Hi, here's the next one for you: a robot hand. Our service robots work in labs and plant rooms built for people, driven by an operator in the van. The two-jaw gripper fails on door levers, drawers and hand tools. I want a five-finger right hand of adult size, with a three-axis wrist and a forearm, to bolt onto the robot's arm. We'd build about 60 a year for our own fleet.

It has to hold 1 kg whichever way the arm points, take a 25 N straight pull on hooked fingers, and press with 5 N at the thumb. Closing the empty hand should take no more than 1.5 s. The wrist should bend at least 40° each way in both directions and turn 80° each way. Keep it under 750 g and 330 mm long, with the forearm no more than 90 mm wide or deep. The palm can't be thicker than 25 mm at the knuckles, or it won't go behind handles. The arm gives 24 V, 60 W and RS-485, and its stop circuit cuts the supply. Our adapter has four M3 screws on a 17.5 mm circle and a 10 mm spigot. The camera goes blind close up, so the hand must notice an object in front of the palm. It works in dry rooms at 10 to 35 °C.

Operators will bang the fingers into things. A knocked finger should go back on by hand, and our technicians should be able to change a motor on site with ordinary hand tools. I'd like parts and labour under €2,500 a hand. A small prototype workshop for plastics and machined parts will make it. They can afford a simple mould or two, but no set of production tooling, and one fitter does all the assembly.

**Design reasoning**

**What the hand has to carry**

I take the payload point 55 mm beyond the wrist centre and 25 mm in front of it. At the worst wrist angle, 1 kg asks 9.81 N × 60 mm = 0.59 Nm of wrist flexion. The hand's own weight, about 147 g, brings that to 0.68 Nm. Sideways bending can need as much. A gripped 66 mm cylinder lies about 72 mm out and asks 0.80 Nm. Turning the forearm with the wrist bent needs 9.81 N × 57 mm, about 0.62 Nm with the hand's weight. The 25 N pull is 6.25 N a finger. On the middle phalanx, 35 mm from the knuckle, that is 0.22 Nm.

The first choice is where the motors go. Even five small servos for the digits, laid flat with their pulleys, would cover 35 cm², and an adult palm has about 32 cm² between wrist and knuckles. Two layers of them with 2.4 mm walls would be 29 mm thick, against the 25 mm allowed. The motors go into the forearm and pull on cords.

The second choice is how many. The hand has 19 axes: three in the wrist, one thumb swing and fifteen finger hinges. One motor each means eleven more than I use. At 21 g apiece they add 231 g to a hand of about 643 g, which breaks the 750 g limit, and the price aim speaks against them too. So one tendon closes all three hinges of a digit, which then wraps round what it meets. Ring and little finger share a larger servo through a floating idler that evens out their pull. That leaves eight servos: one for rotation, three of 28 g and four of 21 g.

Five servos stand abreast in the upper forearm. Two flank the rotation servo below. The forearm comes out 79 mm wide and 72 mm deep.

**Eight sheaths through a moving wrist**

Both bending axes cross at one point, 144 mm above the base. Six cords must pass it to the palm without being pulled when the wrist bends. Guide idlers 3 mm wide would need 18 mm side by side at each axis, and the throat between the bearings is 15.6 mm wide. I use 2 mm sheaths with PTFE liners instead. I expect them to pass on 80% of the pull, and an idler 90%. Two more sheaths end in the wrist block and work flexion.

- **Flexion:** 0.35 Nm on a 4.5 mm pulley is 78 N. After sheath and idler 56 N remain, which on a 16 mm arm gives 0.90 Nm. The cord also rubs on the wrist block's nylon, so I count on 0.84 Nm with the wrist straight, and on 0.75 Nm to lift from full bend.
- **Adduction:** 0.35 Nm on a 7 mm pulley, less one idler, acts on a rim of 24.2 mm radius and gives 1.09 Nm.
- **Rotation:** the servo drives directly, at 0.9 Nm.
- **Thumb swing:** 0.2 Nm on 4.5 mm, through a sheath to a 7 mm groove, gives 0.25 Nm. 5 N sideways on the thumb's middle phalanx asks up to 0.24 Nm.
- **Digits:** 0.2 Nm on a 3.4 mm pulley is 59 N. After sheath, lips and spring the knuckles have 0.25 Nm, the thumb's 0.24 Nm. Ring and little finger get 0.22 Nm each.

The pulleys are sized so that every one stays within one turn. A digit takes 18.5 mm of cord, or 312° on its pulley. The encoder on the servo's output therefore always knows where it is.

The wrist block turns on four 695 bearings with steel pivots, two in the forearm's lugs and two in the palm's cheeks. At the base, payload and own weight tilt the forearm with about 2.5 Nm. Hung on the servo's shaft, which has a 4.4 mm root and a 2.5 mm bore, that would be about 330 MPa. A preloaded four-point bearing of 25.4 × 34.9 mm takes it instead, and an Oldham coupling passes on only the torque.

**Fingers that come off**

Each digit stands on two pairs of 7 × 3 mm magnets, which I expect to hold with about 30 N. Its tendon runs close in front of them, so gripping presses the digit onto its seat. Two cones stop it twisting and find the seat again. The price is that an idle finger tips off at a side push of roughly 3 N at its tip.

Hinges are forks and tongues on 2 mm pins. Torsion springs of 0.5, 0.4 and 0.3 mm wire open them. The 0.8 mm polyethylene cord breaks at 900 N, and the strongest stalled pull is 294 N. It slides on nylon lips of 4 mm radius: 47 N / (4 × 0.8 mm) is 15 MPa at rated pull, and 44 MPa stalled. The tips' 3 mm lips see up to a third more, 59 MPa stalled, over sintered PA12's strength of about 48 MPa: the controller must cap that pull. Wear there is my main open question, and needs an endurance test before release.

**Making it at 60 a year**

There are eighteen different nylon shapes. Moulds for them are out of reach, so all are laser-sintered PA12. That also allows inner ways and pockets no simple mould would release. Holes that must fit are reamed, and the palm's back, the thumb's barrel and the digits, in which cords slide, are tumbled. Pulleys, base disc, horn and coupling hub are turned from 6061, and ferrules and adjusters from brass. The bearing's retainer is laser-cut sheet. Only the rubber fingertip pads and grip bands get moulds, two simple ones, for 300 and 600 pieces a year.

Servos, bearings, coupling disc, magnets, fan, screws and plugs are bought. The controller sits under the rear cover and takes 12 to 24 V and RS-485 through one socket. Two converters give the servos 10 V. Each servo has its own fused three-core lead. A time-of-flight sensor looks out through the palm, and its lead passes the wrist with the sheaths, clipped on both sides.

The fitter starts with the tendon guide and upper servos from the front, then the rotation servo, the lower servos and the pulleys. The base unit is built aside and pressed in, so that neither press force passes through the bearing's balls. Wrist block, palm and digits follow. He ties the tendons off with the servos at zero and takes up the slack of the wrist and swing pairs at four adjusters. Covers go on last.

For service the front cover comes off with six screws, and the rear one, over the servos' plugs, with four. The two outermost upper servos slide out only after their neighbours, and the rotation servo's screws lie behind the controller. Any other servo's pulley must come off first and go back on at zero.

**Check against the brief**

- 1 kg in any attitude: not shown at the wrist while its friction is an estimate: a 66 mm cylinder uses 0.80 of the 0.84 Nm of flexion, and lifting it from full bend can ask more than the 0.75 Nm there. A lift is short, and takes 0.35 Nm × 0.80 / 0.75 = 0.37 Nm from a servo that stalls at 1.0 Nm. The controller must allow it that much while the lift lasts. The friction has to be tested; a 4.1 mm pulley instead of 4.5 mm would add a tenth and stay within one turn. The wrapping grasp is to be tested. Pinched by the fingertips alone, I estimate 1.3 to 1.5 times rated torque, so only for a short time.
- 25 N pull: not shown: ring and little finger have no margin (0.22 Nm needed and available), and the friction is an estimate; to be tested, with a stronger servo if they fall short. A straight wrist misses it at rated torque: 25 N × 37 mm asks 0.93 Nm, and it has 0.84 Nm. The palm must bend back into line with the pull, or the flexion drive must be stronger.
- Thumb 5 N: met on the middle phalanx, with 0.15 Nm needed at the knuckle and 0.24 Nm there. The tip pad gives an estimated 4 to 4.7 N at rated torque: missed there for steady pressing. For seconds, but no longer, the controller can let the servo go over its rating: 5 N asks up to 0.2 Nm × 5 / 4 = 0.25 Nm, and it stalls at 0.6 Nm. Whether seconds are enough is still to be asked of the buyer; if not, the thumb needs a larger servo. Pushed sideways, the swing has almost no margin (0.24 of 0.25 Nm), too little to count as met; a 4.1 mm pulley would give it 0.27 Nm.
- Closing: 312° at 48 rpm takes 1.1 s; met unloaded.
- Wrist: ±45° and ±90°, met for each axis alone. With one bending axis at its end, the other has only 35° before the palm meets the forearm. The buyer has yet to say whether both must reach 40° together; if so, palm and forearm must be cut back where they meet. Until then the controller has to stop the palm short of the forearm.
- Mass: my budget was 620 g. The pieces add up to about 643 g before leads, sheaths and tendons. Under 750 g as drawn, to be weighed. Leads, sheaths, tendons, the board's components and the four brakes must share the 107 g left.
- Size: 294 mm long, forearm 79 × 72 mm, about 21 mm over the knuckles; met as drawn, with 11 mm of the forearm's width and 18 mm of its depth left for the brakes.
- 24 V and RS-485: met. Power is about 20 W at rated torque. With all servos stalled they alone would take 5.9 A × 10 V = 59 W, and converter losses would push that past 60 W. So the controller has to hold the servos to 5 A together, which is 50 W. Fan and electronics add at most 2 W, and if the converters pass on 90%, as I expect, the hand draws 52 W / 0.9 = 58 W: too near 60 W for a guess. Their losses have to be measured, and the limit set to suit. The 2 W left must keep the brakes open.
- Stop circuit: missed. Cutting the supply takes the drive from every servo, but a held object may then drop. The four servos that close the digits need brakes that spring shut without current and can be released by hand; their room, mass and current have to be worked out. The wrist may sink too: if its servos' gears don't hold 1 kg without current, they need brakes as well.
- Adapter: the 17.5 mm circle and the 10 mm bore fit, but the four holes are drawn plain, 3 mm wide, and must be drilled 2.5 mm and tapped M3 instead.
- Object in front of the palm: sensor fitted, to be tested.
- Dry rooms at 10 to 35 °C: nothing is sealed, so dry rooms only; heat to be tested.
- Finger refitted by hand: met by the magnets; holding force to be tested.
- Motor change on site: possible with hand tools; time to be tested.
- €2,500: not costed; parts and labour must be priced before release. Eight servos instead of nineteen and shells without moulds serve it.

One more trade-off: the only angles measured are the servos', so the controller does not know each hinge's position.

**Not yet in the model that follows**

- These hold up its release: the four brakes, the base disc's M3 threads, the thumb swing's 4.1 mm pulley, and the controller's limits on current and wrist travel.

design.py (build123d, millimetres) builds the pieces and their assembly, and ends with product, the parts list, where each made piece names the folder of its shop programs. Its other words: bodies: what moves as one, the first standing still; joins: how the copies of a body hold; joints: a tree, each at 0 in the pose drawn; stops: copies that meet at the end of a range; couples: gears, screws, belts and cables; springs: their two ends; cables: drawn only; order: each copy with the way it comes from, and how far; show: about six seconds of the product at work; stands: false if it is held, hung or bolted down; mounted: what a wall, door or bench holds; yearly: how many are made in a year; spec: the ratings, loads, sizes and flows of such a product; drives: what moves each axis; tools: tool points with their payload. Part 1 of 4:

FILE: design.py
"""Tendon-driven five-finger hand with a three-axis wrist; eight bus servos and the controller lie in the forearm."""

import math
from functools import cache

from build123d import *


ADD, CUT, KEEP = Mode.ADD, Mode.SUBTRACT, Mode.INTERSECT
X, Y, Z = Vector(1, 0, 0), Vector(0, 1, 0), Vector(0, 0, 1)
SIDES = (-1, 1)
FAR = 70  # reach of a through cut

# ---- Fits and small parts
GAP = 0.3  # running gap between sintered faces
SEAM = 0.25  # round a cover, or a part in a sintered pocket
NYLON_PRESS = 0.05  # of a steel pin or ring in a sintered seat
LEAD = 0.3  # lead-in of bores and shaft ends
M2_CLEAR, M2_HEAD = 2.4, 4.4
INSERT_D, INSERT_L, INSERT_BOSS = 3, 4, 6  # M2 heat-set insert
PT_D, PT_L, PT_PILOT, PT_CLEAR, PT_HEAD, PT_HEAD_H, PT_PITCH = 1.7, 6, 1.35, 2, 3, 1.1, 0.6  # thread-forming screw
MAGNET_D, MAGNET_T, MAGNET_X, MAGNET_Y = 7, 3, 3.6, 1  # N52; a seat's two pairs hold with 30 N
TENDON_D, TENDON_HOLE, TENDON_EYE = 0.8, 1.6, 1.2  # the cord, the ways in which it slides, and the eyes behind which it is knotted
EYE_RADIUS, SEAT_FLARE, FORK_FLARE = 4, 20, 35  # the lips on which a tendon slides, and how many degrees they turn at a digit's seat and in a fork
KNOT_D, KNOT_SEAT, KNOT_DEPTH = 2.6, 2.8, 2.2  # a knot, and the drilled pocket that hides it
TUBE_D, TUBE_SEAT, TUBE_DEPTH = 2, 2.05, 2.7  # sheath: close-wound stainless wire round a PTFE liner
FERRULE_D, FERRULE_L, FERRULE_EDGE, FERRULE_MOUTH, FERRULE_SEAT, FERRULE_FLOOR, FERRULE_BOSS = 4, 4, 0.1, 2, 4.2, 1.4, 6.4
ADJUSTER_THREAD, ADJUSTER_L, ADJUSTER_FLATS, ADJUSTER_HEAD_L, ADJUSTER_OUT = 3, 10, 5, 3.5, 2.5  # it stands so far out of its nut
NUT_FLATS, NUT_H, NUT_THREAD, M3_CLEAR = 5.5, 4, 2.4, 3.4  # ISO 10511 M3
DOWEL_D, IDLER_PIN_L, FLEX_PIN_L = 3, 8, 12  # idler and thumb pins
DOWEL_SEAT = DOWEL_D - NYLON_PRESS

# ---- Digits: z along the digit, x along its hinges, the gripping side toward -y
FINGER_HALF, BELLY, BACK, FULLNESS = 8.3, -6.7, 5.6, 2.5
PHALANX_L, TIP_L, BASE_L = 23.5, 24.5, 12
THUMB_PHALANX_L, THUMB_BASE_L, TIP_SHORTER = 20.5, 11.2, 3  # thumb and little finger have the shorter tip
PIN_D, PIN_L, PIN_PLAY = 2, 16, 0.1
TONGUE_HALF, TONGUE_R, TONGUE_CROWN, EAR_R = 5, 5.9, 0.8, 3.6
SHOULDER = [(-9, 5.8), (-1, 4.2), (1.5, 4.2), (3, EAR_R), (9, EAR_R)]  # y, z; its back part is the stop at straight
SLOT_W, SLOT_BACK, POCKET_W, POCKET_TOP = 2.6, -1.2, 5.4, -1.2
# Knuckle, middle and end joint: the flexor's lever arm; the y of its way in the fork; y and z of the centre of the tongue's lip, and that lip's radius.
# It lies on a saddle round the pin, and at the end joint on the pin itself. The arms fall faster than the pad's distances from the pins,
# so that a pinch leaves the outer joints on their stops; the knuckle's slot is longer for it
LEVERS, FORK_WAYS, TONGUE_LIPS = (6, 3.7, (PIN_D + TENDON_D) / 2), (-3.5, -1.2, -1.2), ((-6.3, 9.2, EYE_RADIUS), (-5.4, 7.1, EYE_RADIUS), (-2, 4.8, 3))
SEAT_TENDON_Y = FORK_WAYS[0]
# Wire, coils, degrees of preload and x of each hinge's spring. The rates go with the lever arms, so that a free digit curls evenly
SPRINGS = ((0.5, 9, 60, 0), (0.4, 7, 70, 0), (0.3, 6, 70, 2.7))
SPRING_R, COIL_GAP, FORK_LEG, TONGUE_LEG = 1.7, 0.02, 8, 4.5  # the hinge pin is its arbor
LEG_HOLE, LEG_FUNNEL, POCKET_R, FORK_FLOOR = 1.2, 2.4, 2.25, 3.2  # the pocket holds the spring wound until the hinge is pinned
TONGUE_WAIST = [(-12, -12), (-12, 2), (-3, 0.4), (3, 0.4), (12, 2), (12, -12)]  # y, z: below this line only the crowned end is left
EAR_FOOT = (-5.3, -8)  # y, z from the pin
BASE_BEVEL = [(-9.4, 0.2), (-6.6, BASE_L + BELLY), (-12, BASE_L + BELLY), (-12, 0.2)]
# Middle and half axes of a finger base's scoop toward the palm, of the crescent in its back, and of the ribs in which its ears run out
BASE_SCOOP, BASE_CRESCENT, BASE_RIB, BASE_RIB_LEAN = ((0, -9.5, 0.4), (9, 2.3, 4.6)), ((0, 8.3, 2.6), (5.5, 1.2, 1.6)), ((6.6, -6.1, 4.8), (1.3, 1.6, 4.6)), 13
BAND_DROP, BAND_R, BAND_CORD, BAND_WRAP = 0.6, 2, 1.4, 67  # the loop lies just under the phalanx's middle and wraps so many degrees each way
BAND_DIMPLE = (51, 1.1, 0.6)  # inside each end of the loop: degrees round, radius and depth
KEY_X, KEY_Y, KEY_D, KEY_TIP, KEY_H, KEY_PLAY = 4.4, -4.4, 2.6, 1.3, 1.3, 0.1  # two cones keep a digit from twisting, and find its seat again
STRAP_TURN, STRAP_GROOVE, STRAP_ON_BASE = 128, 0.9, (4, 3.5)  # the line along each rear corner of the thumb; its start and length on the base
# z, half width, belly, back, fullness
TIP_ROWS = [(-7, 8.3, -6.7, 5.6, 2.5), (5, 8.3, -6.7, 5.6, 2.5), (10, 8.2, -7, 5.2, 2.7), (15, 8.1, -6.8, 4.4, 2.9), (19, 7.9, -6.1, 3.4, 2.9),
            (21.5, 7.3, -5.2, 2.4, 2.8), (23.4, 5.9, -4.1, 1.2, 2.7), (24.2, 4.3, -3.1, 0.3, 2.5), (TIP_L, 2.4, -2.2, -0.6, 2.3)]
BASE_ROWS = [(0, 9.9, -8.5, 7.8, 3.6), (3, 9.7, -7.9, 7.6, 3.3), (7, 8.9, -7.1, 6.6, 2.9), (11, 8.3, -6.7, 5.7, 2.5), (BASE_L + 5, 8.1, -6.7, 5.6, 2.5)]
THUMB_ROWS = [(0, 8.3, -7, 6.4, 3), (5, 8.3, -6.8, 5.9, 2.7), (THUMB_BASE_L + 5, 8.2, -6.7, 5.6, 2.5)]
PAD_BED = [(-12, 8.3), (-4.2, 9.3), (-2.8, 22), (-2.8, 26), (-12, 26)]  # y, z
PAD_Z, PAD_RING, PAD_CORD, PAD_DIMPLE = 15.6, (5.6, 4.9), 1.2, ((10, 7, 7.4), 0.8)
PAD_KEY_HALF, PAD_KEY_Y, PAD_KEY_Z, PAD_LEAN = 2.5, -2, (14, 19), 8
TIP_SCREW_Z, TIP_SCREW_Y, TIP_RAMP, TIP_FACET = 11.5, 3, [(-4.3, 2.9), (-7, 7)], [(4.4, -7.4, 8.6), (8.9, -4.2, 8.6), (8.9, -2.2, 4.4)]
TIP_LANE_W, TIP_SLOT_Y, NICHE_Y, NICHE_DROP, NICHE_L = 1.4, -3, 4.6, 0.6, 4.4  # the flexor's lane beside the end spring, and the knot's niche
FLEX_RANGE = 90

# ---- Palm: its origin is the wrist centre
WRIST_Z = 144
# x, y, z, splay, roll of each finger's seat
SEATS = {"index": (30, -1, 64.3, 5.3, -3), "middle": (9, 0, 66.4, 0, 0), "ring": (-11.7, -0.5, 65.1, -5.5, 3), "little": (-32.2, -2.5, 57.2, -11.2, 7)}
LEAN = 4  # the fingers lean toward the palm side
CREASES = (-22, -1.3, 19.5)
# z, left and right edge, face and back at the middle crease, how far the edges cup forward and the back falls
PALM_ROWS = [(9, -27, 27, -11, 15.8, 1, 3), (13, -28.6, 28.4, -10.5, 15.5, 1.8, 3.6), (19, -31.8, 31.4, -10, 14.8, 2.8, 5), (27.5, -35.5, 34.8, -9.3, 13.8, 3.8, 6),
             (36, -38.3, 37, -8.8, 12.6, 4.2, 6.2), (45, -40.4, 38.4, -8.5, 11.3, 4.2, 5.4), (53, -41.7, 39.4, -8.4, 10, 4.1, 4.2),
             (60, -42.2, 39.9, -8.4, 9, 4, 3.2), (70, -42.2, 40, -8.4, 7.8, 4, 2.4)]
CUP = (1, 0.3, 0, 0.12, 0.55)  # share of the cupping at the left edge, each crease and the right edge
FALL = (1.25, 0.35, 0, 0.2, 0.8)
PALM_RIM, PALM_WALL, PALM_EDGE_Z, HOOD_R = 2.6, 2.4, 10.3, 18.2
HEEL_ROWS = [(9, 25.4, -16.8, 8, 9), (12, 25.4, -16.3, 7, 6), (17, 25, -14.3, 5, 3.6), (23, 23.5, -11.4, 2.5, 2.6), (30, 20, -7.6, -1.5, 2.2)]
# x, half height, face, mid height
MOUND_ROWS = [(2.4, 1.2, -8, 27), (3.4, 4, -11.5, 27.2), (6, 6.6, -15, 28), (10, 9.6, -18.3, 28.8), (16, 12.8, -20.8, 29.5), (22, 14.2, -21, 29.8),
              (29, 13.4, -18.6, 30.4), (34, 10.5, -15, 32), (37, 7.5, -12.2, 33.4)]
MOUND_MID = -5.5
MOUND_SCOOP, MOUND_SCOOP_TURN = ((31.5, -21, 40), (11.5, 7.4, 7)), 20  # over the thumb: middle and half axes
PALM_SCREWS = [(-33, 49.5), (33, 49.5), (0, 25)]
PALM_POST_Y, PALM_SCREW_Y = -1.2, 2  # where the plate's posts end and the screws' heads sit
KNUCKLE_WALL = [(-50, 0), (50, 0), (50, 57), (19, 60), (-2, 60), (-14, 58), (-26, 52.5), (-50, 48)]
PLATE_CORNER = [(27.2, 10.5), (50, 10.5), (50, 37), (35, 37), (27.2, 20)]  # the thumb's corner belongs to the plate
BULGE_AT, BULGE_SIZE, BULGE_TILT = (31.4, -7.5, 22), (7.4, 10.5, 10.8), 16
CHEEK_X, CHEEK_R, CHEEK_DOME, CHEEK_OUT = 23, 10.5, 28.7, 26.4
CHEEK_ROOT, LIP_HALF, LIP_Y, LIP_Z = ((CHEEK_X - 0.2, 16), (50, 45)), 3.4, 7.4, 21
CUFF, CUFF_HALF = [(8, PALM_EDGE_Z), (17.4, PALM_EDGE_Z), (17.4, 11), (11, 17.4), (8, 17.4)], 25  # y, z
KNUCKLE_GROOVES, KNUCKLE_GROOVE_D, KNUCKLE_GROOVE_L = [(8.4, 66), (8.8, 68), (8, 68)], 6.4, 15  # y, z at each crease
WINDOW_X, WINDOW_Z, WINDOW_W, WINDOW_H = -0.6, 43.5, 4.5, 9
SENSOR_W, SENSOR_H, SENSOR_T, SENSOR_Y, SENSOR_HOLES, SENSOR_POST = 9, 23, 1, -1.1, (-8.5, 8.5), (4, 5.1)
# Equaliser of ring and little finger
LANE_AT, LANE_TILT, LANE_NOD, LANE_ROLL = (-19.4, -2.8, 51.5), 18, 3.5, 5  # the idler lies in one plane with both seats' ways
LANE_HALF, LANE_TRAVEL, LANE_WALL, LANE_OPEN = 5.2, 20, 1.5, 1.5  # its walls end so far behind the strands
SLIDE_TOP, SLIDE_TAIL, SLIDE_T = 4.3, 8.3, 8
WAY_LIP, WAY_MOUTH, WAY_FLARES = 4.5, 10, {"ring": (35, 3.4), "little": (60, 1.4)}  # under each seat: the lip's radius, its turn at the seat and below, and its cone's length
SHEATH_AIMS, SHEATH_DROP = {"index": (-0.2, 0.1, -1), "middle": (0, 0.15, -1)}, 5.4  # these sheaths end under their seats

# ---- Thumb swivel: z along its axis, y toward the open thumb
SWIVEL_AT, SWIVEL_TILT, SWIVEL_NOD, SWIVEL_OPEN = (24.5, -16.5, 24.5), -35, -15, -119
SWIVEL_R, SWIVEL_LOW, SWIVEL_HIGH, SWIVEL_SEAT, THUMB_DROOP = 8, -8.5, 10.2, 7, 24
SWING_GROOVE_Z, SWING_R, SWING_RANGE, LUG_T = 7, 7, 90, 3.2
SWIVEL_PIN_L, SWIVEL_STUB_L, SWIVEL_STUB_TOP = 10.5, 12.5, 16  # the barrel turns on two pins, which leave its axis free between them
SWIVEL_EAR, SWIVEL_EAR_X, SWIVEL_EAR_TURN = (8.6, 6), -4.4, 8
SWIVEL_WAY_IN = 40  # the barrel is slid in from this side of its axis
SWIVEL_LINES, SWIVEL_LINE = (-2.4, -1.4, 2.6), 0.5  # fine grooves round the barrel
SWIVEL_SEAM, SWIVEL_DIMPLE = ((8, 0.9, -4.6), 0.8, 10.2), ((6.9, -0.7, -8), 1)  # a groove along it: start, width and length; a dimple in its lower edge: middle and radius
SWING_BACK, SWING_KNOT, SWING_CHORD, SWING_POCKET = 210, 85, 48, (4.4, 5)  # the barrel's rear; the knots' pocket, its eyes to each side, its radius and length
# Each swing tendon: the angle at which it meets the barrel, and how far on along its line its ferrule stands
THUMB_SOCKETS = {"swing open": (150, 7.6), "swing shut": (298, 7.6)}
# The flexor's sheath ends in the barrel, on its axis, so that swing and flexion leave each other alone. Its ferrule's floor; the barrel's slot, in which
# the sheath bends, by the angles of its two sides; the angle and width of the plate's slot; and the angle from which the ferrule comes
FLEXOR_FLOOR, FLEXOR_FAN, FLEXOR_SLOT, FLEXOR_WAY_IN = (0, 2.9, 1.2), (200, 297), (225, 9.6), 210
SOCKET_PAD, SOCKET_PAD_Y = [(11.2, 20.2), (22, 20.2), (23, 19.4), (27.8, 19.4), (34.4, 35), (19, 35), (11.2, 27)], (-9.6, -2.6)  # behind the barrel
THUMB_POSE = (12, 19, 26)

# ---- Wrist block: its origin is the wrist centre
BLOCK_HALF, BLOCK_DEEP, BLOCK_TOP = 22.5, 15.5, 9.4
BLOCK_PROFILE, BLOCK_RIDGE = [(11.5, BLOCK_TOP, 2), (BLOCK_DEEP, 4.5, 2), (BLOCK_DEEP, -8)], [(10.9, BLOCK_TOP + 2.4, 1), (10.9, 5)]  # y, z
FAN_R, FAN_Y, FAN_IN, FAN_OPEN, FAN_TOP = 25, 10.5, 5.6, 52.5, -5.8
FAN_HOLE, FAN_PITS, BLOCK_STEP = (13.6, -10, 2), [(16.4, -9.8, 1.2), (16, -1.6, 1.2)], (-20.6, 0.4)  # x, z, diameter; x and depth
RIM_SCREW = 55  # degrees from the bottom of the rear fan; it holds the adduction tendon's tail
FAN_EAR = [(20, FAN_TOP), (25.8, FAN_TOP), (25.6, -7.8), (22.6, -9.6), (20, -9.6)]  # x, z
THROAT_HALF = 7.8  # the way of the sheaths through the block flares for both axes
THROAT_X, THROAT_Y = [(THROAT_HALF, 20), (THROAT_HALF, -1), (15, -7.2), (30, -9), (30, -30)], [(20, 20), (20, BLOCK_TOP), (FAN_IN, BLOCK_TOP, 3), (FAN_IN, 0)]
# Where the equaliser's sheath swings, the throat slopes at the wrist's full bend; the bearings keep a wall of this radius
SWATH_X, SWATH_Y, SWATH_BOSS = [(-4, 20), (-10.5, 20), (-10.5, 11), (-THROAT_HALF, 2), (-THROAT_HALF, -1), (-4, -1)], [(22, 20), (FAN_IN, 3.6, 6), (FAN_IN, -1)], 8
RIM_GROOVE_Y, RIM_R, RIM_ANCHOR, RIM_FLARE = -8.2, 24.2, 67, 35
RIM_ADJUSTER, RIM_ADJUSTER_LEAN, RIM_ADJUSTER_WELL = (-13.5, -3.7, -0.9), 20, 8.4  # its nut's floor; with the palm bent back, a nut driver goes straight on
LUG_R, LUG_Y, LUG_L, LUG_TAPER, LUG_BEVEL, SEAT_R = 8.6, 16, 26, 6.5, 1.1, 29.2
LUG_ARCH_Z, LUG_ARCH = -27.5, [(15.4, 15.5), (12.4, 18.8, 2), (10.8, 18.8, 1.5), (8, 17.8, 2), (0, 17.8)]  # at the lug's root: its middle; radius and y
WRIST_RANGE, TURN_RANGE = 45, 90
WB_BORE, WB_RING, WB_OUT, WB_W, WB_PLAY = 5, 7.6, 13, 4, 0.015  # 695 bearing; its inner ring slips on the pivot
PIVOT_HEAD, PIVOT_HEAD_T, PIVOT_SHANK, PIVOT_STEP, PIVOT_SHOULDER, PIVOT_PRESS, CAP_T = 13, 1, 11, (7, 0.5), 5.5, 0.08, 0.2
FLEX_LANES, FLEX_RIB, FLEX_IDLER, FLEX_ARM = (13, 16.2), 4.4, (6.5, 11.3), 16
FLEX_NOTCH = (12.4, 5)  # y, z
FLEX_EYE, FLEX_FERRULE, FLEX_AIM = (9.7, 9.4), (-1.1, 7.2, 3.6), (-0.5, -0.5, -1)  # y, z under the idler; the ferrule's floor from its lane, and its way
BOLLARD, BOLLARD_D, BOLLARD_SLOT = (10.2, 17), 3, (1.6, 1.2)  # y, z; the slot's width, and its room round the bollard
PIVOT_JACK, PIN_JACK = (3, 2.5, 3.5, 5.4), (2, 1.6, 4, 5.4)  # threads by which pivots and swivel pin are drawn out: size, core, length, depth
IDLER_D, IDLER_R, IDLER_W, IDLER_BORE, IDLER_GROOVE = 8, 3.2, 3, 3.05, 1.5

# ---- Forearm
# z, half width, half width at the front seam, front flat's half width and y, rear corner's x and y, rear flat's half width and y
ARM_ROWS = [(1, 29.8, 28.6, 20, -25, 25, 24, 16, 28), (2, 31.3, 30.1, 20.5, -26.3, 26, 25, 16, 29.4), (4.5, 32.7, 31.5, 21, -27.8, 26.6, 26.2, 15.6, 31.4),
            (11, 35, 33.5, 21.3, -30.5, 27.4, 28.2, 14.8, 35.4), (17.5, 36.9, 34.6, 21.5, -32.8, 28, 29.8, 14, 38.7), (21, 37.7, 35, 21.5, -33, 28, 30, 14, 39),
            (34, 39.2, 35.2, 21.5, -33, 28, 30, 14, 39), (48, 39.5, 35.2, 21.5, -33, 28, 30, 14, 39), (60, 39.2, 35.1, 21.5, -33, 28, 30, 14, 39),
            (65, 38.8, 34.6, 21.5, -33, 28, 30, 14.2, 39), (69, 38.4, 34.1, 21.5, -33, 28, 30, 15.4, 38.3), (84, 36.6, 32, 21.5, -33, 28, 29.4, 21.5, 33.9),
            (92, 35.7, 30.9, 21.5, -33, 27.6, 27.8, 22, 31.7), (95, 35.4, 30.4, 21.5, -32.5, 27.4, 27, 21.8, 30.9), (98, 35.1, 29.9, 21.3, -31.2, 27.2, 26.2, 21.5, 30),
            (107, 34.2, 28, 20.3, -26.3, 26.4, 23, 19.5, 26.2), (111, 33.7, 27.2, 20, -25.8, 26, 22.4, 19, 25.6), (116, 32.6, 26, 19.4, -25.2, 25, 21.6, 18.4, 25),
            (121.5, 30.1, 23.8, 18, -23.6, 23, 19.8, 17, 23.4), (126.5, 26.4, 20.6, 15.6, -20.8, 20, 17, 15, 20.6), (131, 21.8, 17, 13, -17, 16.5, 14, 12, 17)]
ARM_WALL, FLOOR_Z = 2.3, 11.3
FRONT_SPLIT, REAR_SPLIT, FRONT_SEAM = -19.5, 23.5, 0.8
FRONT_OUTLINE = [(30.6, 0), (33.6, 10, 30), (35.2, 22, 40), (35.2, 61, 80), (28.7, 107.3, 8.5)]  # x, z, corner radius
REAR_OUTLINE = [(22, 10.5, 5), (28, 17, 6), (28, 84, 20), (18, 109.7, 6)]
FRONT_SCREWS = [(25.9, 92.7, -23.5), (28.6, 57.3, -21.5), (26.6, 7.5, -21.5)]  # x, z and the y of the head's seat
REAR_SCREWS = [(24.5, 84, 27.5), (24.5, 17.6, 27.5)]
HATCH_OUTLINE, HATCH_Y, HATCH_SCREW = [(27, 22, 2), (50, 22), (50, 41), (27, 41, 2)], 15, (32.2, 30, 17)
VENT_Z, VENT_OUT, VENT_IN, VENT_SPOKE, VENT_SLOTS = 90.3, 21, 14, 2, 6
BADGE_Z, BADGE_D, BADGE_GROOVE = 41.6, 20, (1.6, 0.9)
PORT_X, PORT_W, PORT_Z = -15, 13.4, (3.5, 12)
NOTCH = [(13.2, -17.2), (18, -22), (20.8, -22), (20.2, -19.6), (26, -13.8), (26, -8), (13.2, -8)]  # x, z from the wrist centre
COLLAR_R, COLLAR_BEVEL = 21.8, (5.8, 19.6, 26)  # how far the bevel widens, from which y to which
COLLAR_FACET = [(15.6, 26.2, -24.6), (10.2, 18.8, -18.2), (13, 17.2, -16)]  # three corners of the facet at each of its ends
CREASE_Z, CREASE_W, CREASE_DEPTH = 111, 0.9, 0.3  # round the back of the collar
NECK_HALF, NECK_Y = 13.5, (-14, 8)  # the opening for sheaths and tendons
ARM_BLENDS = (3.6, 4.5, 5, 5, 3, 2.2)

DISC_D, DISC_T, DISC_BORE, DISC_PCD, MOUNT_D, DISC_SCREW_Z = 35, 1.6, 10, 17.5, 3, 6
BB_BORE, BB_RING, BB_OUT, BB_W, BB_Z, BB_SHOULDER, BB_LIP = 25.4, 28.8, 34.925, 4.763, 4.5, 28.4, 32  # KAA10XL0 four-point bearing
BB_SEAT, BB_PRESS, BB_NIP, BB_HOUSING = BB_OUT - 0.09, 0.012, 0.05, 44  # the retainer nips the outer ring
RETAINER_W, RETAINER_H, RETAINER_T, RETAINER_R, RETAINER_SCREW = 52, 41, 2.5, 12, (17, 14.5)
HORN_T, HORN_PILOT, HUB_T = 3.2, 1.5, 4
OLDHAM_D, OLDHAM_T, OLDHAM_BORE, OLDHAM_SLOT, OLDHAM_FLOAT, DOG_W, DOG_H, DOG_PLAY = 20, 7.2, 7, 3.1, 0.2, 5, 3, 0.04  # Oldham coupling
M25_CLEAR, M25_HEAD, M25_SINK, INSERT25_D = 2.9, 4.8, 5.6, 3.5

# ---- Servos and their deck
# A servo's origin lies on its shaft, level with the underside of its lugs.
# case length, width, depth under the lugs, shaft from the case's middle, distance between the screws, length over the lugs
WRIST_SERVO, DIGIT_SERVO = (29, 13, 20, 7.5, 34.6, 39.6), (23, 12, 16.5, 5.5, 27.6, 32)
SERVO_LUG_T, SERVO_TOP, SERVO_BOSS, SPLINE_Z, SPLINE_L, SPLINE_THREAD = 2, 6, 7.5, 8, 3.7, 8.5
SPLINE_D, SPLINE_ROOT, SPLINE_TEETH, SPLINE_PLAY = 4.9, 4.4, 25, 0.01  # 25T servo spline
LEAD_SIDE, LEAD_NOTCH = 3.7, (2.8, 2.6)  # a lead leaves its case so far off the middle; the width and length of its notch in the deck
# The rotation servo has no lugs: length, width, depth under the same origin, shaft from the middle; its four M2.5 holes in the end face
TURN_SERVO, TURN_HOLES, TURN_HOLE_L = (36, 18, 20.5, 9), [(s * 5.5, z) for s in SIDES for z in (3.5, -11.5)], 5
TURN_WALL, TURN_WALL_TOP = 3, 47.5
PULLEY_RIM, GROOVE_W, PULLEY_FLANGE, PULLEY_EDGE = 0.6, 2, 3.4, 0.1  # a groove takes the working turn and a dead one
# radius to the tendon's middle, flange diameter, grooves, and the radius and angle of the knots' eyes, of each kind
PULLEY_KINDS = {"Tendon pulley": (3.4, 15, 1, 4.5, 43), "Flexion pulley": (4.5, 15, 2, 4.5, 43), "Wide pulley": (7, 18, 2, 6.6, 53)}
CLAMP_D, CLAMP_L, CLAMP_HEAD, CLAMP_HEAD_H, CLAMP_R, CLAMP_DRILLED = 2, 3, 4.4, 1.2, 5.2, 4.9
TAIL_D, TAIL_DEPTH, TAIL_LANE = 3.7, 0.4, 2.5  # the recess under a clamp screw's head, in which a tail is squeezed to half, and the lane to it from the knot
HORN_SCREW_HEAD, HUB_SINK = 5.8, 6
LOW_DECK, HIGH_DECK, DECK_T, DECK_STEP, DECK_TOP = -7.5, -1, 5, 55.3, 104
# size, x and z of the case's middle, deck, shaft end (1: up)
# Ring and little finger share one servo, which is therefore of the larger size
SERVOS = {"flexion": (WRIST_SERVO, 17.8, 31.5, LOW_DECK, -1), "adduction": (WRIST_SERVO, 0, 78, HIGH_DECK, 1),
          "ring": (WRIST_SERVO, -17.8, 31.5, LOW_DECK, -1), "middle": (DIGIT_SERVO, -25.1, 74.2, HIGH_DECK, 1),
          "thumb swing": (DIGIT_SERVO, -12.8, 74.2, HIGH_DECK, -1), "index": (DIGIT_SERVO, 12.8, 74.2, HIGH_DECK, -1),
          "thumb": (DIGIT_SERVO, 25.1, 74.2, HIGH_DECK, 1)}
OUTER_SERVOS, OUTER_SLIDE = ("middle", "thumb"), 12  # they go in nearer the middle, and slide out under the wall
HORN_Z = BB_Z + BB_W
OLDHAM_Z = HORN_Z + HORN_T + OLDHAM_FLOAT
HUB_Z = OLDHAM_Z + OLDHAM_T + OLDHAM_FLOAT
TURN_SERVO_Z = HUB_Z + HUB_T + SPLINE_Z
SHELF_X, SHELF_FRONT, SHELF_Z, SHELF_SOCKETS, SHELF_SOCKET_Y = (9.3, 24.8), -24.4, (52, 57.8), (13.2, 21), -20  # it holds the flexion pair's adjusters
SHELF_FERRULE = (-21.2, -19, SHELF_Z[1] - FERRULE_L)  # and the floor of this ferrule, for ring and little finger
GUIDE_X, GUIDE_FRONT, GUIDE_Z, GUIDE_SOCKETS = (8, 22.7), -14.2, (91, 97), (14.4, 19.6)
GUIDE_NUT, GUIDE_NUT_BOSS = (-12.4, -16.4, 93.2), 4.4  # the floor of the nut of the swing pair's adjuster, and its boss's half width
GUIDE_FOOT, GUIDE_KEY, GUIDE_SCREW, GUIDE_RIB, INSERT3_D = 6.6, ((10, 20), 1.2, (92.6, 95.6)), (17, 100.2), 7.5, 4
RIM_IDLER = (5.2, 113.5)

# ---- Controller and fan
BOARD_Y, BOARD_T, BOARD_HALF, BOARD_Z, BOARD_TAB, BOARD_EAR = 21, 1.6, 21, (14, 76), (-9, 3.9), (13, 82)
BOARD_HOLE, BOARD_POST = 2.2, 5
BOARD_HOLES = [(s * 17.6, z) for s in SIDES for z in (17.6, 72.4)]
BLOWER_SIZE, BLOWER_T, BLOWER_PITCH, BLOWER_TILT, BLOWER_Y, BLOWER_POST, BLOWER_FLANGE = 25, 6, 20, 15.7, 28.4, 4, 2.2
# the board's edge (world x) and height of each servo's socket
SERVO_SOCKETS = {"rotation": (-1, 26), "ring": (-1, 35.2), "adduction": (-1, 44.4), "thumb swing": (-1, 53.6), "middle": (-1, 62.8),
                 "flexion": (1, 44.4), "index": (1, 53.6), "thumb": (1, 62.8)}
TOP_SOCKETS, TOP_SOCKET_Z = {"sensor": -17, "fan": 17}, 81.4  # on the board's ears, beside the fan
USB_Z, HOST_Z = 34.5, 7.8
# width, height, depth of the socket; how far the plug stands out
PH3, SH4, SH2, PLUG_GRIP = (7.9, 4.8, 7.6, 2), (6, 2.9, 4.3, 2), (4, 2.9, 4.3, 2), 0.02
HOST_SOCKET = (9.9, 5, 6.5)  # JST PHD, 2 x 4
# Clips that take the pull off the small plugs and keep their leads from the fan: place, the way that the lead runs, the way to their root
DECK_CLIP, PALM_CLIP, FAN_CLIP = ((-9, 11.5, 104), (0.3, -0.6, 0.8), (0, -0.8, -0.6), 7.5), ((5.6, 6.5, 22.5), Z, Y, 6.6), ((19, 23, 94), (0.6, -0.5, -0.8), (0, 0.8, -0.5), 9)
CLIP_SIZE, CLIP_HOLE = 4, 1.6


# ---- Features
def peg(at, way, d, length, mode=ADD):
    """A round boss or hole that starts at a point."""
    with Locations(Plane(Vector(at), z_dir=Vector(way))):
        Cylinder(d / 2, length, align=(Align.CENTER, Align.CENTER, Align.MIN), mode=mode)


def taper(at, way, d0, d1, length, mode=ADD):
    with Locations(Plane(Vector(at), z_dir=Vector(way))):
        Cone(d0 / 2, d1 / 2, length, align=(Align.CENTER, Align.CENTER, Align.MIN), mode=mode)


def bore(at, way, d, depth, lead=LEAD):
    """A hole with a lead-in at its mouth."""
    peg(at, way, d, depth, CUT)
    taper(at, way, d + 2 * lead, d, lead, CUT)


def channel(points, d, mode=CUT):
    """A way for a tendon or sheath, straight from point to point."""
    for a, b in zip(points, points[1:]):
        run = Vector(b) - Vector(a)
        peg(Vector(a) - run.normalized() * d / 4, run, d, run.length + d / 2, mode)


def eye(start, end, flares, radius=EYE_RADIUS, out=0.5, mode=CUT):
    """A straight way in which a tendon slides. Each mouth flares on the radius by so many degrees, or not at all, and runs out as a cone."""
    run, r, profile = Vector(end) - Vector(start), TENDON_HOLE / 2, []
    for z, inward, flare in ((0, 1, flares[0]), (run.length, -1, flares[1])):
        corner = radius * (math.sin(math.radians(flare)) - math.tan(math.radians(flare / 2)))
        mouth = [(0, z - inward * out), (r + (corner + out) * math.tan(math.radians(flare)), z - inward * out), *[(r, z + inward * corner, radius)] * (flare > 0)]
        profile += mouth[::inward]
    turned(profile, mode, facing(start, run))


def taut(circles, axis):
    """A taut cord past circles (centre, radius) that lie square to an axis: the start, end and way of each span. It turns about the axis round a positive radius."""
    spans = []
    for (a, a_r), (b, b_r) in zip(circles, circles[1:]):
        run = b - a - axis * (b - a).dot(axis)
        side = run.normalized().rotate(Axis((0, 0, 0), axis), -math.degrees(math.acos((a_r - b_r) / run.length)))
        start, end = a + side * a_r, b + side * b_r
        spans.append((start, end, (end - start).normalized()))
    return spans


def ferrule_seat(floor, way, reach, eye_length, mode=CUT):
    """The socket of a sheath's ferrule, and the tendon's eye through its floor."""
    peg(floor, way, FERRULE_SEAT, reach, mode)
    peg(floor, -Vector(way), FERRULE_MOUTH, eye_length, mode)


def nut_pocket(place):
    """It takes the self-locking nut of a tendon adjuster; the tendon's pull holds the nut on its floor."""
    with BuildSketch(Plane(place)) as pocket:
        RegularPolygon((NUT_FLATS - NYLON_PRESS) / 2, 6, major_radius=False)
    extrude(pocket.sketch, NUT_H + 1, mode=CUT)
    taper(spot(place, 0, 0, NUT_H - 1), heading(place, Z), NUT_FLATS - 0.3, NUT_FLATS + 1.3, 1.1, CUT)
    peg(place.position, heading(place, -Z), M3_CLEAR, ADJUSTER_L - 1, CUT)


def brick(xs, ys, zs, mode=ADD):
    with Locations((sum(xs) / 2, sum(ys) / 2, sum(zs) / 2)):
        Box(abs(xs[1] - xs[0]), abs(ys[1] - ys[0]), abs(zs[1] - zs[0]), mode=mode)


def clip(at, way, root, reach):
    """A slit eye on a stalk, into which a lead is pressed."""
    with BuildPart() as part:
        with BuildSketch(Plane(Vector(at), x_dir=Vector(root), z_dir=Vector(way))):
            Circle(CLIP_SIZE / 2)
            Rectangle(reach, CLIP_SIZE - 1, align=(Align.MIN, Align.CENTER))
            Circle(CLIP_HOLE / 2, mode=CUT)
            Rectangle(CLIP_SIZE, CLIP_HOLE / 2, align=(Align.MAX, Align.CENTER), mode=CUT)
        extrude(amount=1.2, both=True)
    add(part.part)


def outline(points, grow=0):
    """A sketch through (u, v) or (u, v, corner radius)."""
    with BuildSketch() as sketch:
        Polygon(*[p[:2] for p in points], align=None)
        for u, v, radius in (p for p in points if len(p) > 2):
            fillet(sketch.vertices().sort_by_distance((u, v, 0))[0], radius)
        if grow:
            offset(amount=grow, kind=Kind.INTERSECTION)
    return sketch.sketch


def across(points, xs, mode=ADD):
    """An outline in y and z, drawn out along x."""
    return extrude(Plane.YZ.offset(min(xs)) * outline(points), abs(xs[1] - xs[0]), dir=X, mode=mode)


def through(points, ys, mode=ADD, grow=0):
    """An outline in x and z, drawn out along y."""
    return extrude(Plane.XZ.offset(-min(ys)) * outline(points, grow), abs(ys[1] - ys[0]), dir=Y, mode=mode)


def turned(points, mode=ADD, place=Location()):
    """An outline in radius and z, turned about z."""
    return revolve(place * (Plane.XZ * outline(points)), Axis.Z.located(place), mode=mode)


def plate_shape(width, height, radius):
    with BuildSketch() as sketch:
        RectangleRounded(width, height, radius)
    return sketch.sketch


def egg(place, half_axes, mode=ADD):
    a, b, c = half_axes
    add(place * Solid.make_sphere(1).transform_geometry(Matrix([[a, 0, 0, 0], [0, b, 0, 0], [0, 0, c, 0]])), mode=mode)


def facet(corners, way, mode):
    """A parallelogram through three corners, drawn out along a way."""
    a, b, c = map(Vector, corners)
    extrude(Face(Wire.make_polygon([a, b, c, a + c - b])), way.length, dir=way.normalized(), mode=mode)


def both(half):
    """An outline's right half and its mirror image."""
    return [*half, *[(-p[0], *p[1:]) for p in reversed(half)]]


def polar(radius, degrees):
    return radius * math.cos(math.radians(degrees)), radius * math.sin(math.radians(degrees))


def spot(place, *point):
    return (place * Pos(*point)).position


def heading(place, way):
    return spot(place, *way) - place.position


def facing(at, way):
    return Location(Plane(Vector(at), z_dir=Vector(way)))


def eased(rows, count):
    """Rows at even steps, on curves through the given ones that never overshoot them."""
    steps = [math.hypot(b[0] - a[0], max(abs(v - u) for u, v in zip(a[1:4], b[1:4]))) for a, b in zip(rows, rows[1:])]
    rates = [[(v - u) / h for u, v in zip(a, b)] for a, b, h in zip(rows, rows[1:], steps)]
    slopes = [rates[0], *([2 * p * q / (p + q) if p * q > 0 else 0 for p, q in zip(a, b)] for a, b in zip(rates, rates[1:])), rates[-1]]
    out = []
    for i in range(count):
        s, k = i * sum(steps) / (count - 1), 0
        while k < len(steps) - 1 and s > steps[k]:
            s, k = s - steps[k], k + 1
        t, h = s / steps[k], steps[k]
        out.append([(1 + 2 * t) * (1 - t) ** 2 * a + t * (1 - t) ** 2 * h * p + t * t * (3 - 2 * t) * b + t * t * (t - 1) * h * q
                    for a, b, p, q in zip(rows[k], rows[k + 1], slopes[k], slopes[k + 1])])
    return out


def on_oval(z, half, y0, y1, fullness, degrees):
    """A point of a full oval, counted round from the middle of its -y side."""
    c, s = polar(1, degrees)
    r = (abs(s) ** fullness + abs(c) ** fullness) ** (-1 / fullness)
    return Vector(half * r * s, (y0 + y1) / 2 - (y1 - y0) / 2 * r * c, z)


def on_face(body, x, z):
    """The point of a body's -y side at x and z."""
    return min((p for p, _ in body.find_intersection_points(Axis((x, -FAR, z), Y))), key=lambda p: p.Y)


def oval(*row):
    return Wire([Edge.make_spline([on_oval(*row, 180 + 15 * k) for k in range(24)], periodic=True, parameters=list(range(25)))])


def flowing(rows, count):
    """A smooth body through oval rows."""
    return Solid.make_loft([oval(*row) for row in eased(rows, count)])


def cord(points, d):
    """A round bead along a closed curve that lies on a face which looks toward -y."""
    path, rings = Edge.make_spline(points, periodic=True), []
    for k in range(2 * len(points)):
        at, way = path @ (k / 2 / len(points)), path % (k / 2 / len(points))
        inward = Vector(-at.X / 2, -at.Y, 0)
        plane = Plane(at, x_dir=inward - way * inward.dot(way), z_dir=way)
        rings.append(Wire.make_circle(d / 2, plane))
    halves = [Solid.make_loft(part) for part in (rings[:len(points) + 1], rings[len(points):] + rings[:1])]
    return Solid(Shell([face for half in halves for face in half.faces() if face.geom_type != GeomType.PLANE]))


# ---- Digits
FINGER = (FINGER_HALF, BELLY, BACK, FULLNESS)
BAND_LINE = (FINGER_HALF - 0.15, BELLY + 0.1, BACK, FULLNESS)  # the middle of the cord lies just under the skin
FORK_Z = BELLY - GAP


def spring_half(k):
    wire, coils, *_ = SPRINGS[k]
    return coils * (wire + COIL_GAP) / 2


def leg_hole(k, end, z):
    """A point on the hole of a spring's leg, in the fork (end = -1) or the tongue; the leg bears on the back of its hole."""
    return Vector(SPRINGS[k][3] + end * spring_half(k), SPRING_R + (SPRINGS[k][0] - LEG_HOLE) / 2, z)


def barrel(play, mode):
    """The tongue's crowned end, about the pin."""
    half, radius = TONGUE_HALF + play, TONGUE_R + play
    with BuildSketch() as section:
        with BuildLine():
            crown = ThreePointArc((-half, radius - TONGUE_CROWN), (0, radius), (half, radius - TONGUE_CROWN))
            Polyline(crown @ 0, (-half, 0), (half, 0), crown @ 1)
        make_face()
    revolve(Rot(90, 0, 0) * section.sketch, Axis.X, mode=mode)


def tongue(k):
    """The end that turns in the fork of hinge k, about a pin at the origin."""
    wire, _, _, x = SPRINGS[k]
    nest, half = POCKET_R - 0.1, spring_half(k) + wire / 2 + 0.11
    with BuildPart() as waste:
        across(TONGUE_WAIST, (-12, 12))
        barrel(0, CUT)
        for s in SIDES:
            across([(-9, -12), *SHOULDER, (9, -12)], (s * TONGUE_HALF, s * 12))
        across([(-12, POCKET_TOP), (-POCKET_R, POCKET_TOP), (-POCKET_R, -POCKET_R), (POCKET_R, -POCKET_R), (POCKET_R, -12), (-12, -12)], (-POCKET_W / 2, POCKET_W / 2))
        across(both([(POCKET_R, POCKET_R, nest), (POCKET_R, -12)]), (x - half, x + half))
        peg((-12, 0, 0), X, PIN_D + PIN_PLAY, 24)
        for s in SIDES:
            taper((s * (TONGUE_HALF - LEAD), 0, 0), X * s, PIN_D + PIN_PLAY, PIN_D + PIN_PLAY + 4 * LEAD, 2 * LEAD)
        peg(leg_hole(k, 1, TONGUE_LEG + 0.5), -Z, LEG_HOLE, 12)
    add(waste.part, mode=CUT)

def fork(k, z):
    """The two ears of hinge k, with a pin pressed in at z, cut away on the gripping side for a quarter turn."""
    inner = TONGUE_HALF + GAP
    with BuildPart() as waste:
        extrude(Rot(90, 0, 0) * Face(oval(0, FINGER_HALF + 0.5, FORK_Z, BACK, FULLNESS + 0.3)), 14, dir=-Y)
        for s in SIDES:
            across([EAR_FOOT, (-EAR_R, 0), (1, 0), (1, EAR_FOOT[1])], (s * inner, s * 12), CUT)
        barrel(GAP, ADD)
        brick((-inner, inner), (-1, 12), (-FORK_FLOOR, 12))
        brick((-inner, inner), (-14, 0), (-1, 12))
        across([(-14, 0), (-EAR_R, 0), (-EAR_R, EAR_R, EAR_R - 0.1), (14, EAR_R), (14, 14), (-14, 14)], (-12, 12))
        for s in SIDES:
            across([(-EAR_R, 0), (-EAR_R, EAR_R, EAR_R - 0.1), (1, EAR_R), (1, 0)], (s * inner, s * 12), CUT)
        peg((-12, 0, 0), X, PIN_D - NYLON_PRESS, 24)
        for s in SIDES:
            taper((s * (PIN_L / 2 - LEAD), 0, 0), X * s, PIN_D - NYLON_PRESS, PIN_D + 1.2, 1.2)
            through([(s * (inner - LEAD), EAR_R - 3 * LEAD), (s * (inner + 3 * LEAD), EAR_R + LEAD), (s * (inner - LEAD), EAR_R + LEAD)], (-9, 9))  # lead-in
        peg(leg_hole(k, -1, 0), -Z, LEG_HOLE, FORK_LEG + 1.5)
        taper(leg_hole(k, -1, -TONGUE_R - 0.7), Z, LEG_HOLE, 2 * LEG_FUNNEL - LEG_HOLE, 1.4)
    add(Pos(0, 0, z) * waste.part, mode=CUT)


@cache
def band_loop():
    """The grip band: two ribs across the belly, joined round each side."""
    per_mm = math.degrees(1 / FINGER_HALF) * 1.2
    straight = BAND_WRAP - BAND_R * per_mm
    half = [(straight * k / 4, -BAND_R) for k in range(4)]
    half += [(straight + u * per_mm, v) for u, v in (polar(BAND_R, a) for a in range(-90, 91, 30))]
    half += [(straight * k / 4, BAND_R) for k in range(3, 0, -1)]
    return cord([on_oval(v, *BAND_LINE, a) for a, v in half + [(-a, -v) for a, v in half]], BAND_CORD)


def make_grip_band():
    with BuildPart() as band:
        add(band_loop())
    return band.part


def fork_eye(k, z):
    """Where the flexor's way opens into the fork of hinge k, whose pin lies at z."""
    return Vector(0, FORK_WAYS[k], z + FORK_Z)


def tongue_eye(k):
    """Where the way begins, behind the lip in the tongue of hinge k."""
    y, z, lip = TONGUE_LIPS[k]
    return Vector(0, y + lip + TENDON_HOLE / 2, z)


def fork_lip(k):
    """The circle that the flexor's middle follows in the fork of hinge k."""
    return Vector(0, FORK_WAYS[k] - TENDON_HOLE / 2 - EYE_RADIUS, FORK_Z - EYE_RADIUS * math.sin(math.radians(FORK_FLARE))), EYE_RADIUS + TENDON_D / 2


def tongue_lip(k, angle=0):
    y, z, lip = TONGUE_LIPS[k]
    return Vector(0, y, z).rotate(Axis.X, angle), lip + TENDON_D / 2


def lever(k, angle):
    """The flexor's lever arm at hinge k; past half way it lifts off the saddle and spans from lip to lip."""
    [(start, _, way)] = taut([fork_lip(k), tongue_lip(k, angle)], X)
    return max(LEVERS[k], way.cross(start).X)


def slot(k, front, back, width):
    """The flexor's slot in the tongue of hinge k, between its saddle and its lip; front and back: y and z of the corners before and behind the lip."""
    y, z, lip = TONGUE_LIPS[k]
    with BuildSketch(Plane.YZ) as side:
        Polygon((-12, -12), (SLOT_BACK, -12), *back, (y, z), *front, (-12, front[-1][1]), align=None)
        Circle(LEVERS[k] - TENDON_D / 2, mode=CUT)
        with Locations((y, z)):
            Circle(lip, mode=CUT)
    extrude(side.sketch, width / 2, both=True, mode=CUT)


def phalanx(length, k):
    y, z, lip = TONGUE_LIPS[k]
    extrude(Face(oval(-TONGUE_R - 1, *FINGER)), length + 2 * TONGUE_R, dir=Z)
    tongue(k)
    fork(k + 1, length)
    slot(k, [(y, z - lip)], [(SLOT_BACK, 0), (y + lip + TENDON_HOLE, z)], SLOT_W)
    eye(tongue_eye(k), fork_eye(k + 1, length), (0, FORK_FLARE), out=1.3)
    add(Pos(0, 0, length / 2 - BAND_DROP) * band_loop(), mode=CUT)
    turn, radius, deep = BAND_DIMPLE
    with Locations(*[on_oval(length / 2 - BAND_DROP, FINGER_HALF + radius - deep, BELLY - radius + deep, BACK + radius - deep, FULLNESS, s * turn) for s in SIDES]):
        Sphere(radius, mode=CUT)


def strap_lines(start=EAR_R + 1.4, length=THUMB_PHALANX_L - 2, section=FINGER):
    for s in SIDES:
        peg(on_oval(start, *section, s * STRAP_TURN), Z, STRAP_GROOVE, length, CUT)


def make_phalanx():
    with BuildPart() as part:
        phalanx(PHALANX_L, 0)
    return part.part


def make_middle_phalanx():
    with BuildPart() as part:
        phalanx(PHALANX_L, 1)
    return part.part


def make_thumb_phalanx():
    with BuildPart() as part:
        phalanx(THUMB_PHALANX_L, 0)
        strap_lines()
    return part.part


def make_thumb_middle_phalanx():
    with BuildPart() as part:
        phalanx(THUMB_PHALANX_L, 1)
        strap_lines()
    return part.part


@cache
def tip_skin():
    return flowing(TIP_ROWS, 22)


def pad_key(play, mode):
    """The rib under the pad that locates it."""
    y, low, high = PAD_KEY_Y + play, PAD_KEY_Z[0] - play, PAD_KEY_Z[1] + play
    across([(PAD_KEY_Y - 3, low), (y, low + 0.5), (y, high - 0.5), (PAD_KEY_Y - 3, high)], (-PAD_KEY_HALF - play, PAD_KEY_HALF + play), mode)


def fingertip(shorter):
    with BuildPart() as end:
        add(tip_skin())
        across(PAD_BED, (-12, 12), CUT)
        pad_key(0.1, CUT)
        peg((0, TIP_SCREW_Y, TIP_SCREW_Z), Y, PT_HEAD + 0.4, 5, CUT)
        peg((0, TIP_SCREW_Y, TIP_SCREW_Z), -Y, PT_PILOT, FAR, CUT)
    add(Pos(0, 0, -shorter) * end.part)
    for s in SIDES:  # a facet at each corner under the pad
        facet([(s * x, y, z - shorter * (z > EAR_R + 1)) for x, y, z in TIP_FACET], Vector(s * 1.8, -2.4, 0), CUT)
    tongue(2)
    (start, mouth), ramp = tip_way(shorter), [TIP_RAMP[0], (TIP_RAMP[1][0], TIP_RAMP[1][1] - shorter)]
    behind = start + (start - tongue_lip(2)[0]).normalized() * TENDON_EYE / 2
    slot(2, ramp, [(0, 0), (behind.Y, behind.Z)], TIP_LANE_W)
    slot(2, ramp, [(TIP_SLOT_Y, POCKET_TOP), (TIP_SLOT_Y, TIP_RAMP[0][1])], SLOT_W)
    channel([start, mouth], TENDON_EYE)
    peg(mouth, start - mouth, KNOT_D, NICHE_L, CUT)  # the knot lies here; the screw's head shuts it in and holds its tail


def tip_way(shorter):
    """The flexor's straight way in a tip, from its lip to the screw's hole in the back."""
    mouth = Vector(0, NICHE_Y, TIP_SCREW_Z - shorter - NICHE_DROP)
    return taut([(tongue_lip(2)[0], TONGUE_LIPS[2][2] + TENDON_EYE / 2), (mouth, 0)], X)[0][:2]


def make_fingertip():
    with BuildPart() as part:
        fingertip(0)
    return part.part


def make_short_fingertip():
    with BuildPart() as part:
        fingertip(TIP_SHORTER)
    return part.part


def make_tip_pad():
    half_axes, deep = PAD_DIMPLE
    ring = [on_face(tip_skin(), PAD_RING[0] * c, PAD_Z + PAD_RING[1] * s) + Y * 0.15 for c, s in (polar(1, a) for a in range(10, 370, 20))]
    with BuildPart() as pad:
        add(tip_skin())
        across(PAD_BED, (-12, 12), KEEP)
        pad_key(0, ADD)
        add(cord(ring, PAD_CORD))
        egg(Pos(on_face(tip_skin(), 0, PAD_Z)) * Rot(-PAD_LEAN, 0, 0) * Pos(0, deep - half_axes[1], 0), half_axes, CUT)
    return pad.part


def magnet_seat(place, way):
    """Pockets for two magnets, and two cones or their sockets; way: the side of the seat on which the piece lies."""
    into = heading(place, Z * way)
    for s in SIDES:
        bore(spot(place, s * MAGNET_X, MAGNET_Y, 0), into, MAGNET_D + 0.15, MAGNET_T + 0.1, 0.15)
        if way > 0:
            taper(spot(place, s * KEY_X, KEY_Y, 0), into, KEY_D + 2 * KEY_PLAY, KEY_TIP, KEY_H + 2 * KEY_PLAY, CUT)
        else:
            taper(spot(place, s * KEY_X, KEY_Y, 0), -into, KEY_D, KEY_TIP, KEY_H)
    with Locations(place * Pos(0, MAGNET_Y, way * (MAGNET_T + 0.1) / 2)):  # no thin web between the pockets
        Box(MAGNET_X, MAGNET_X, MAGNET_T + 0.1, mode=CUT)


def base_way(length):
    return [Vector(0, SEAT_TENDON_Y, 0), fork_eye(0, length)]


def digit_base(rows, length):
    add(flowing(rows, 9))
    fork(0, length)
    magnet_seat(Location(), 1)
    eye(*base_way(length), (SEAT_FLARE, FORK_FLARE))


def make_finger_base():
    (x, y, z), half_axes = BASE_RIB
    with BuildPart() as base:
        for s in SIDES:
            egg(Pos(s * x, y, z) * Rot(-BASE_RIB_LEAN, 0, 0) * Rot(0, 0, 90), half_axes)
        digit_base(BASE_ROWS, BASE_L)
        across(BASE_BEVEL, (-TONGUE_HALF - GAP, TONGUE_HALF + GAP), CUT)
        egg(Pos(BASE_SCOOP[0]), BASE_SCOOP[1], CUT)
        egg(Pos(BASE_CRESCENT[0]), BASE_CRESCENT[1], CUT)
    return base.part


def make_thumb_base():
    with BuildPart() as base:
        digit_base(THUMB_ROWS, THUMB_BASE_L)
        strap_lines(*STRAP_ON_BASE, THUMB_ROWS[1][1:])
    return base.part


def hinge_spring(k, flexed):
    """As it sits in hinge k, bent by so many degrees."""
    wire, half = SPRINGS[k][0], spring_half(k)
    with BuildPart() as spring:
        peg((-half - wire / 2, 0, 0), X, 2 * SPRING_R + wire + COIL_GAP, 2 * half + wire)
        peg((-half - wire / 2, 0, 0), X, 2 * SPRING_R - wire - COIL_GAP, 2 * half + wire, CUT)
        for s, turn, leg in ((-1, Location(), FORK_LEG), (1, Rot(flexed, 0, 0), TONGUE_LEG)):
            peg(spot(turn, s * (half - 0.01), SPRING_R, 0), heading(turn, Z * s), wire, leg)
    return spring.part


def make_return_spring(flexed=0):
    return hinge_spring(0, flexed)


def make_middle_spring(flexed=0):
    return hinge_spring(1, flexed)


def make_end_spring(flexed=0):
    return hinge_spring(2, flexed)


# ---- Palm
def seat(finger):
    x, y, z, splay, roll = SEATS[finger]
    return Pos(x, y, z) * Rot(0, splay, 0) * Rot(0, 0, roll) * Rot(LEAN, 0, 0)


SWIVEL = Pos(SWIVEL_AT) * Rot(0, SWIVEL_TILT, 0) * Rot(SWIVEL_NOD, 0, 0) * Rot(0, 0, SWIVEL_OPEN)
THUMB_SEAT = Rot(-90 - THUMB_DROOP, 0, 0) * Pos(0, 0, SWIVEL_SEAT)
LANE = Pos(LANE_AT) * Rot(0, -LANE_TILT, 0) * Rot(LANE_NOD, 0, 0) * Rot(0, 0, LANE_ROLL)
SENSOR = Pos(WINDOW_X, SENSOR_Y, WINDOW_Z) * Rot(90, 0, 0)  # its parts look toward -y
PIN_END = SWIVEL_LOW - GAP - LUG_T
LANE_END = -LANE_TRAVEL - SLIDE_TAIL


def round_swivel(radius, degrees, z):
    return spot(SWIVEL, *polar(radius, degrees), z)


def palm_section(row, wall=0.0, part="skin"):
    """One facet for each finger on face and back, with round edges. "front": all before the plate's inner face; "room": the hollow."""
    z, left, right, face, back, cup, fall = row
    front = [Vector(x, face - cup * c + wall, z) for x, c in zip((left + PALM_RIM, *CREASES, right - PALM_RIM), CUP)]
    if part == "front":
        ends = [front[-1] + X * 15, Vector(front[-1].X + 15, -40, z), Vector(front[0].X - 15, -40, z), front[0] - X * 15]
        return Wire.make_polygon(front + ends)
    if part == "room":
        front = [Vector(x, -20, z) for x in (left + PALM_RIM + 1.4, *CREASES, right - PALM_RIM - 1.4)]
    inset = min(7, (right - left) / 2 - 24)
    rear = [Vector(x, back - fall * f - wall, z) for x, f in zip((left + inset + wall / 2, *CREASES, right - inset - wall / 2), FALL)]
    if part == "room":
        rear[0].X, rear[-1].X = left + inset + wall / 2 - 0.4, right - inset - wall / 2 + 0.4
    edges = [Edge.make_line(a, b) for line in (front, rear) for a, b in zip(line, line[1:])]
    for k, x, s in ((0, left, -1), (-1, right, 1)):
        a, b = front[k], rear[k]
        if part == "room":
            edges.append(Edge.make_bezier(a, Vector(a.X, -4, z), Vector(a.X, b.Y - 3.4, z), b))
        else:
            edges.append(Edge.make_bezier(a, Vector(x + s * 0.9, a.Y + 1.5, z), Vector(x + s * 1.7, b.Y - 3.4, z), b))
    return Wire([*edges[:4], edges[9], *edges[7:3:-1], edges[8]])


@cache
def palm_loft(wall=0.0, part="skin"):
    rows = eased(PALM_ROWS, 12)
    if part != "skin":
        rows[0][0], rows[-1][0] = rows[0][0] - 0.5, rows[-1][0] + 0.5
    return Solid.make_loft([palm_section(row, wall, part) for row in rows])


def finger_seats():
    """Ends the palm at each finger's seat, and opens it over the wrist block."""
    for finger, xs in zip(("little", "ring", "middle", "index"), zip((-50, *CREASES), (*CREASES, 50))):
        with BuildPart() as waste:
            with Locations(seat(finger)):
                Box(50, 50, 30, align=(Align.CENTER, Align.CENTER, Align.MIN))
            brick((xs[0] - 0.1, xs[1] - 0.1), (-FAR, FAR), (40, 100), KEEP)
        add(waste.part, mode=CUT)
    brick((-FAR, FAR), (-FAR, FAR), (0, PALM_EDGE_Z), CUT)
    peg((-CHEEK_X, 0, 0), X, 2 * HOOD_R, 2 * CHEEK_X, CUT)


def plate_zone(play):
    """What of the palm is the plate: its face inside the rim, and the thumb's corner."""
    rows = eased(PALM_ROWS, 8)
    rim = [(r[1] + PALM_RIM - 0.25, r[0]) for r in rows], [(r[2] - PALM_RIM + 0.25, r[0]) for r in rows]
    with BuildPart() as zone:
        with BuildSketch(Plane.XZ):
            with BuildLine():
                left, right = (Spline(*[(x + s * play, z) for x, z in side]) for s, side in zip(SIDES, rim))
                Line(left @ 0, right @ 0)
                Line(left @ 1, right @ 1)
            make_face()
        extrude(amount=40)
        brick((CREASES[2], 50), (-40, 0), (0, PLATE_CORNER[2][1] + play))
        add(palm_loft(PALM_WALL, "front"), mode=KEEP)
        brick((-FAR, FAR), (-FAR, FAR), (0, PALM_EDGE_Z), CUT)
        through(PLATE_CORNER, (-40, 2 + play), grow=play)
    return zone.part


def swivel_room():
    """Room for the barrel, and for the thumb as it swings."""
    turned([(0, SWIVEL_LOW - GAP), (SWIVEL_R + 0.5, SWIVEL_LOW - GAP), (SWIVEL_R + 0.5, SWIVEL_HIGH + GAP), (0, SWIVEL_HIGH + GAP)], CUT, SWIVEL)
    sweep_ = [(0, SWIVEL_LOW - GAP), (3.6, SWIVEL_LOW - GAP), (30, -21), (30, 9), (SWIVEL_R, 6), (0, 6)]
    with BuildPart() as swing:
        revolve(Plane.XZ * outline(sweep_), Axis.Z, SWING_RANGE)
        for turn, side in ((0, 1), (SWING_RANGE, -1)):
            extrude(Rot(0, 0, turn) * (Plane.XZ * outline(sweep_)), FINGER_HALF + 0.7, dir=heading(Rot(0, 0, turn), -Y * side))
        with Locations(Rot(0, 0, SWIVEL_WAY_IN) * Pos(0, 0, SWIVEL_HIGH + GAP)):
            Box(20, 2 * SWIVEL_R + 0.4, 6, align=(Align.MIN, Align.CENTER, Align.MAX))
    add(SWIVEL * swing.part, mode=CUT)


def bollard_place(s):
    """Where a flexion tendon is tied; s: -1 front lip, 1 rear."""
    return Location(Plane((FLEX_LANES[s > 0], s * BOLLARD[0], BOLLARD[1]), x_dir=Y, z_dir=X))


def bollard(s):
    """A slot in the lip, open to the wrist and to the hollow, with a round bar across it."""
    width, room = BOLLARD_SLOT
    reach = BOLLARD_D / 2 + room
    with BuildSketch(bollard_place(s)) as slot:
        Circle(reach)
        with Locations((-s * reach, 0)):
            Rectangle(2 * reach, 2 * reach)
        Circle(BOLLARD_D / 2, mode=CUT)
    extrude(slot.sketch, width / 2, both=True, mode=CUT)


def finger_way(finger):
    """The straight way from the seat of the ring or the little finger to the hollow."""
    depth = WAY_LIP * sum(math.sin(math.radians(flare)) for flare in (WAY_MOUTH, WAY_FLARES[finger][0])) + 0.1
    return [spot(seat(finger), 0, SEAT_TENDON_Y, z) for z in (0, -depth)]


def palm_ferrule(tendon):
    """The floor of the socket in which a sheath ends in the palm, and the way that the sheath leaves it."""
    if tendon in SHEATH_AIMS:
        way = heading(seat(tendon), SHEATH_AIMS[tendon]).normalized()
        return spot(seat(tendon), 0, SEAT_TENDON_Y, 0) + way * SHEATH_DROP, way
    if tendon == "ring":
        return spot(LANE, 0, 0, LANE_END - FERRULE_FLOOR), heading(LANE, -Z)
    turn, run = THUMB_SOCKETS[tendon]  # the swing pair leaves the barrel on tangents
    way = heading(SWIVEL, (*polar(1, turn + math.copysign(90, SWING_BACK - turn)), 0))
    return round_swivel(SWING_R, turn, SWING_GROOVE_Z) + way * run, way


def lane(width, ys, zs, mode):
    """A box in the equaliser's lane."""
    with Locations(LANE * Pos(0, sum(ys) / 2, sum(zs) / 2)):
        Box(width, ys[1] - ys[0], zs[1] - zs[0], mode=mode)
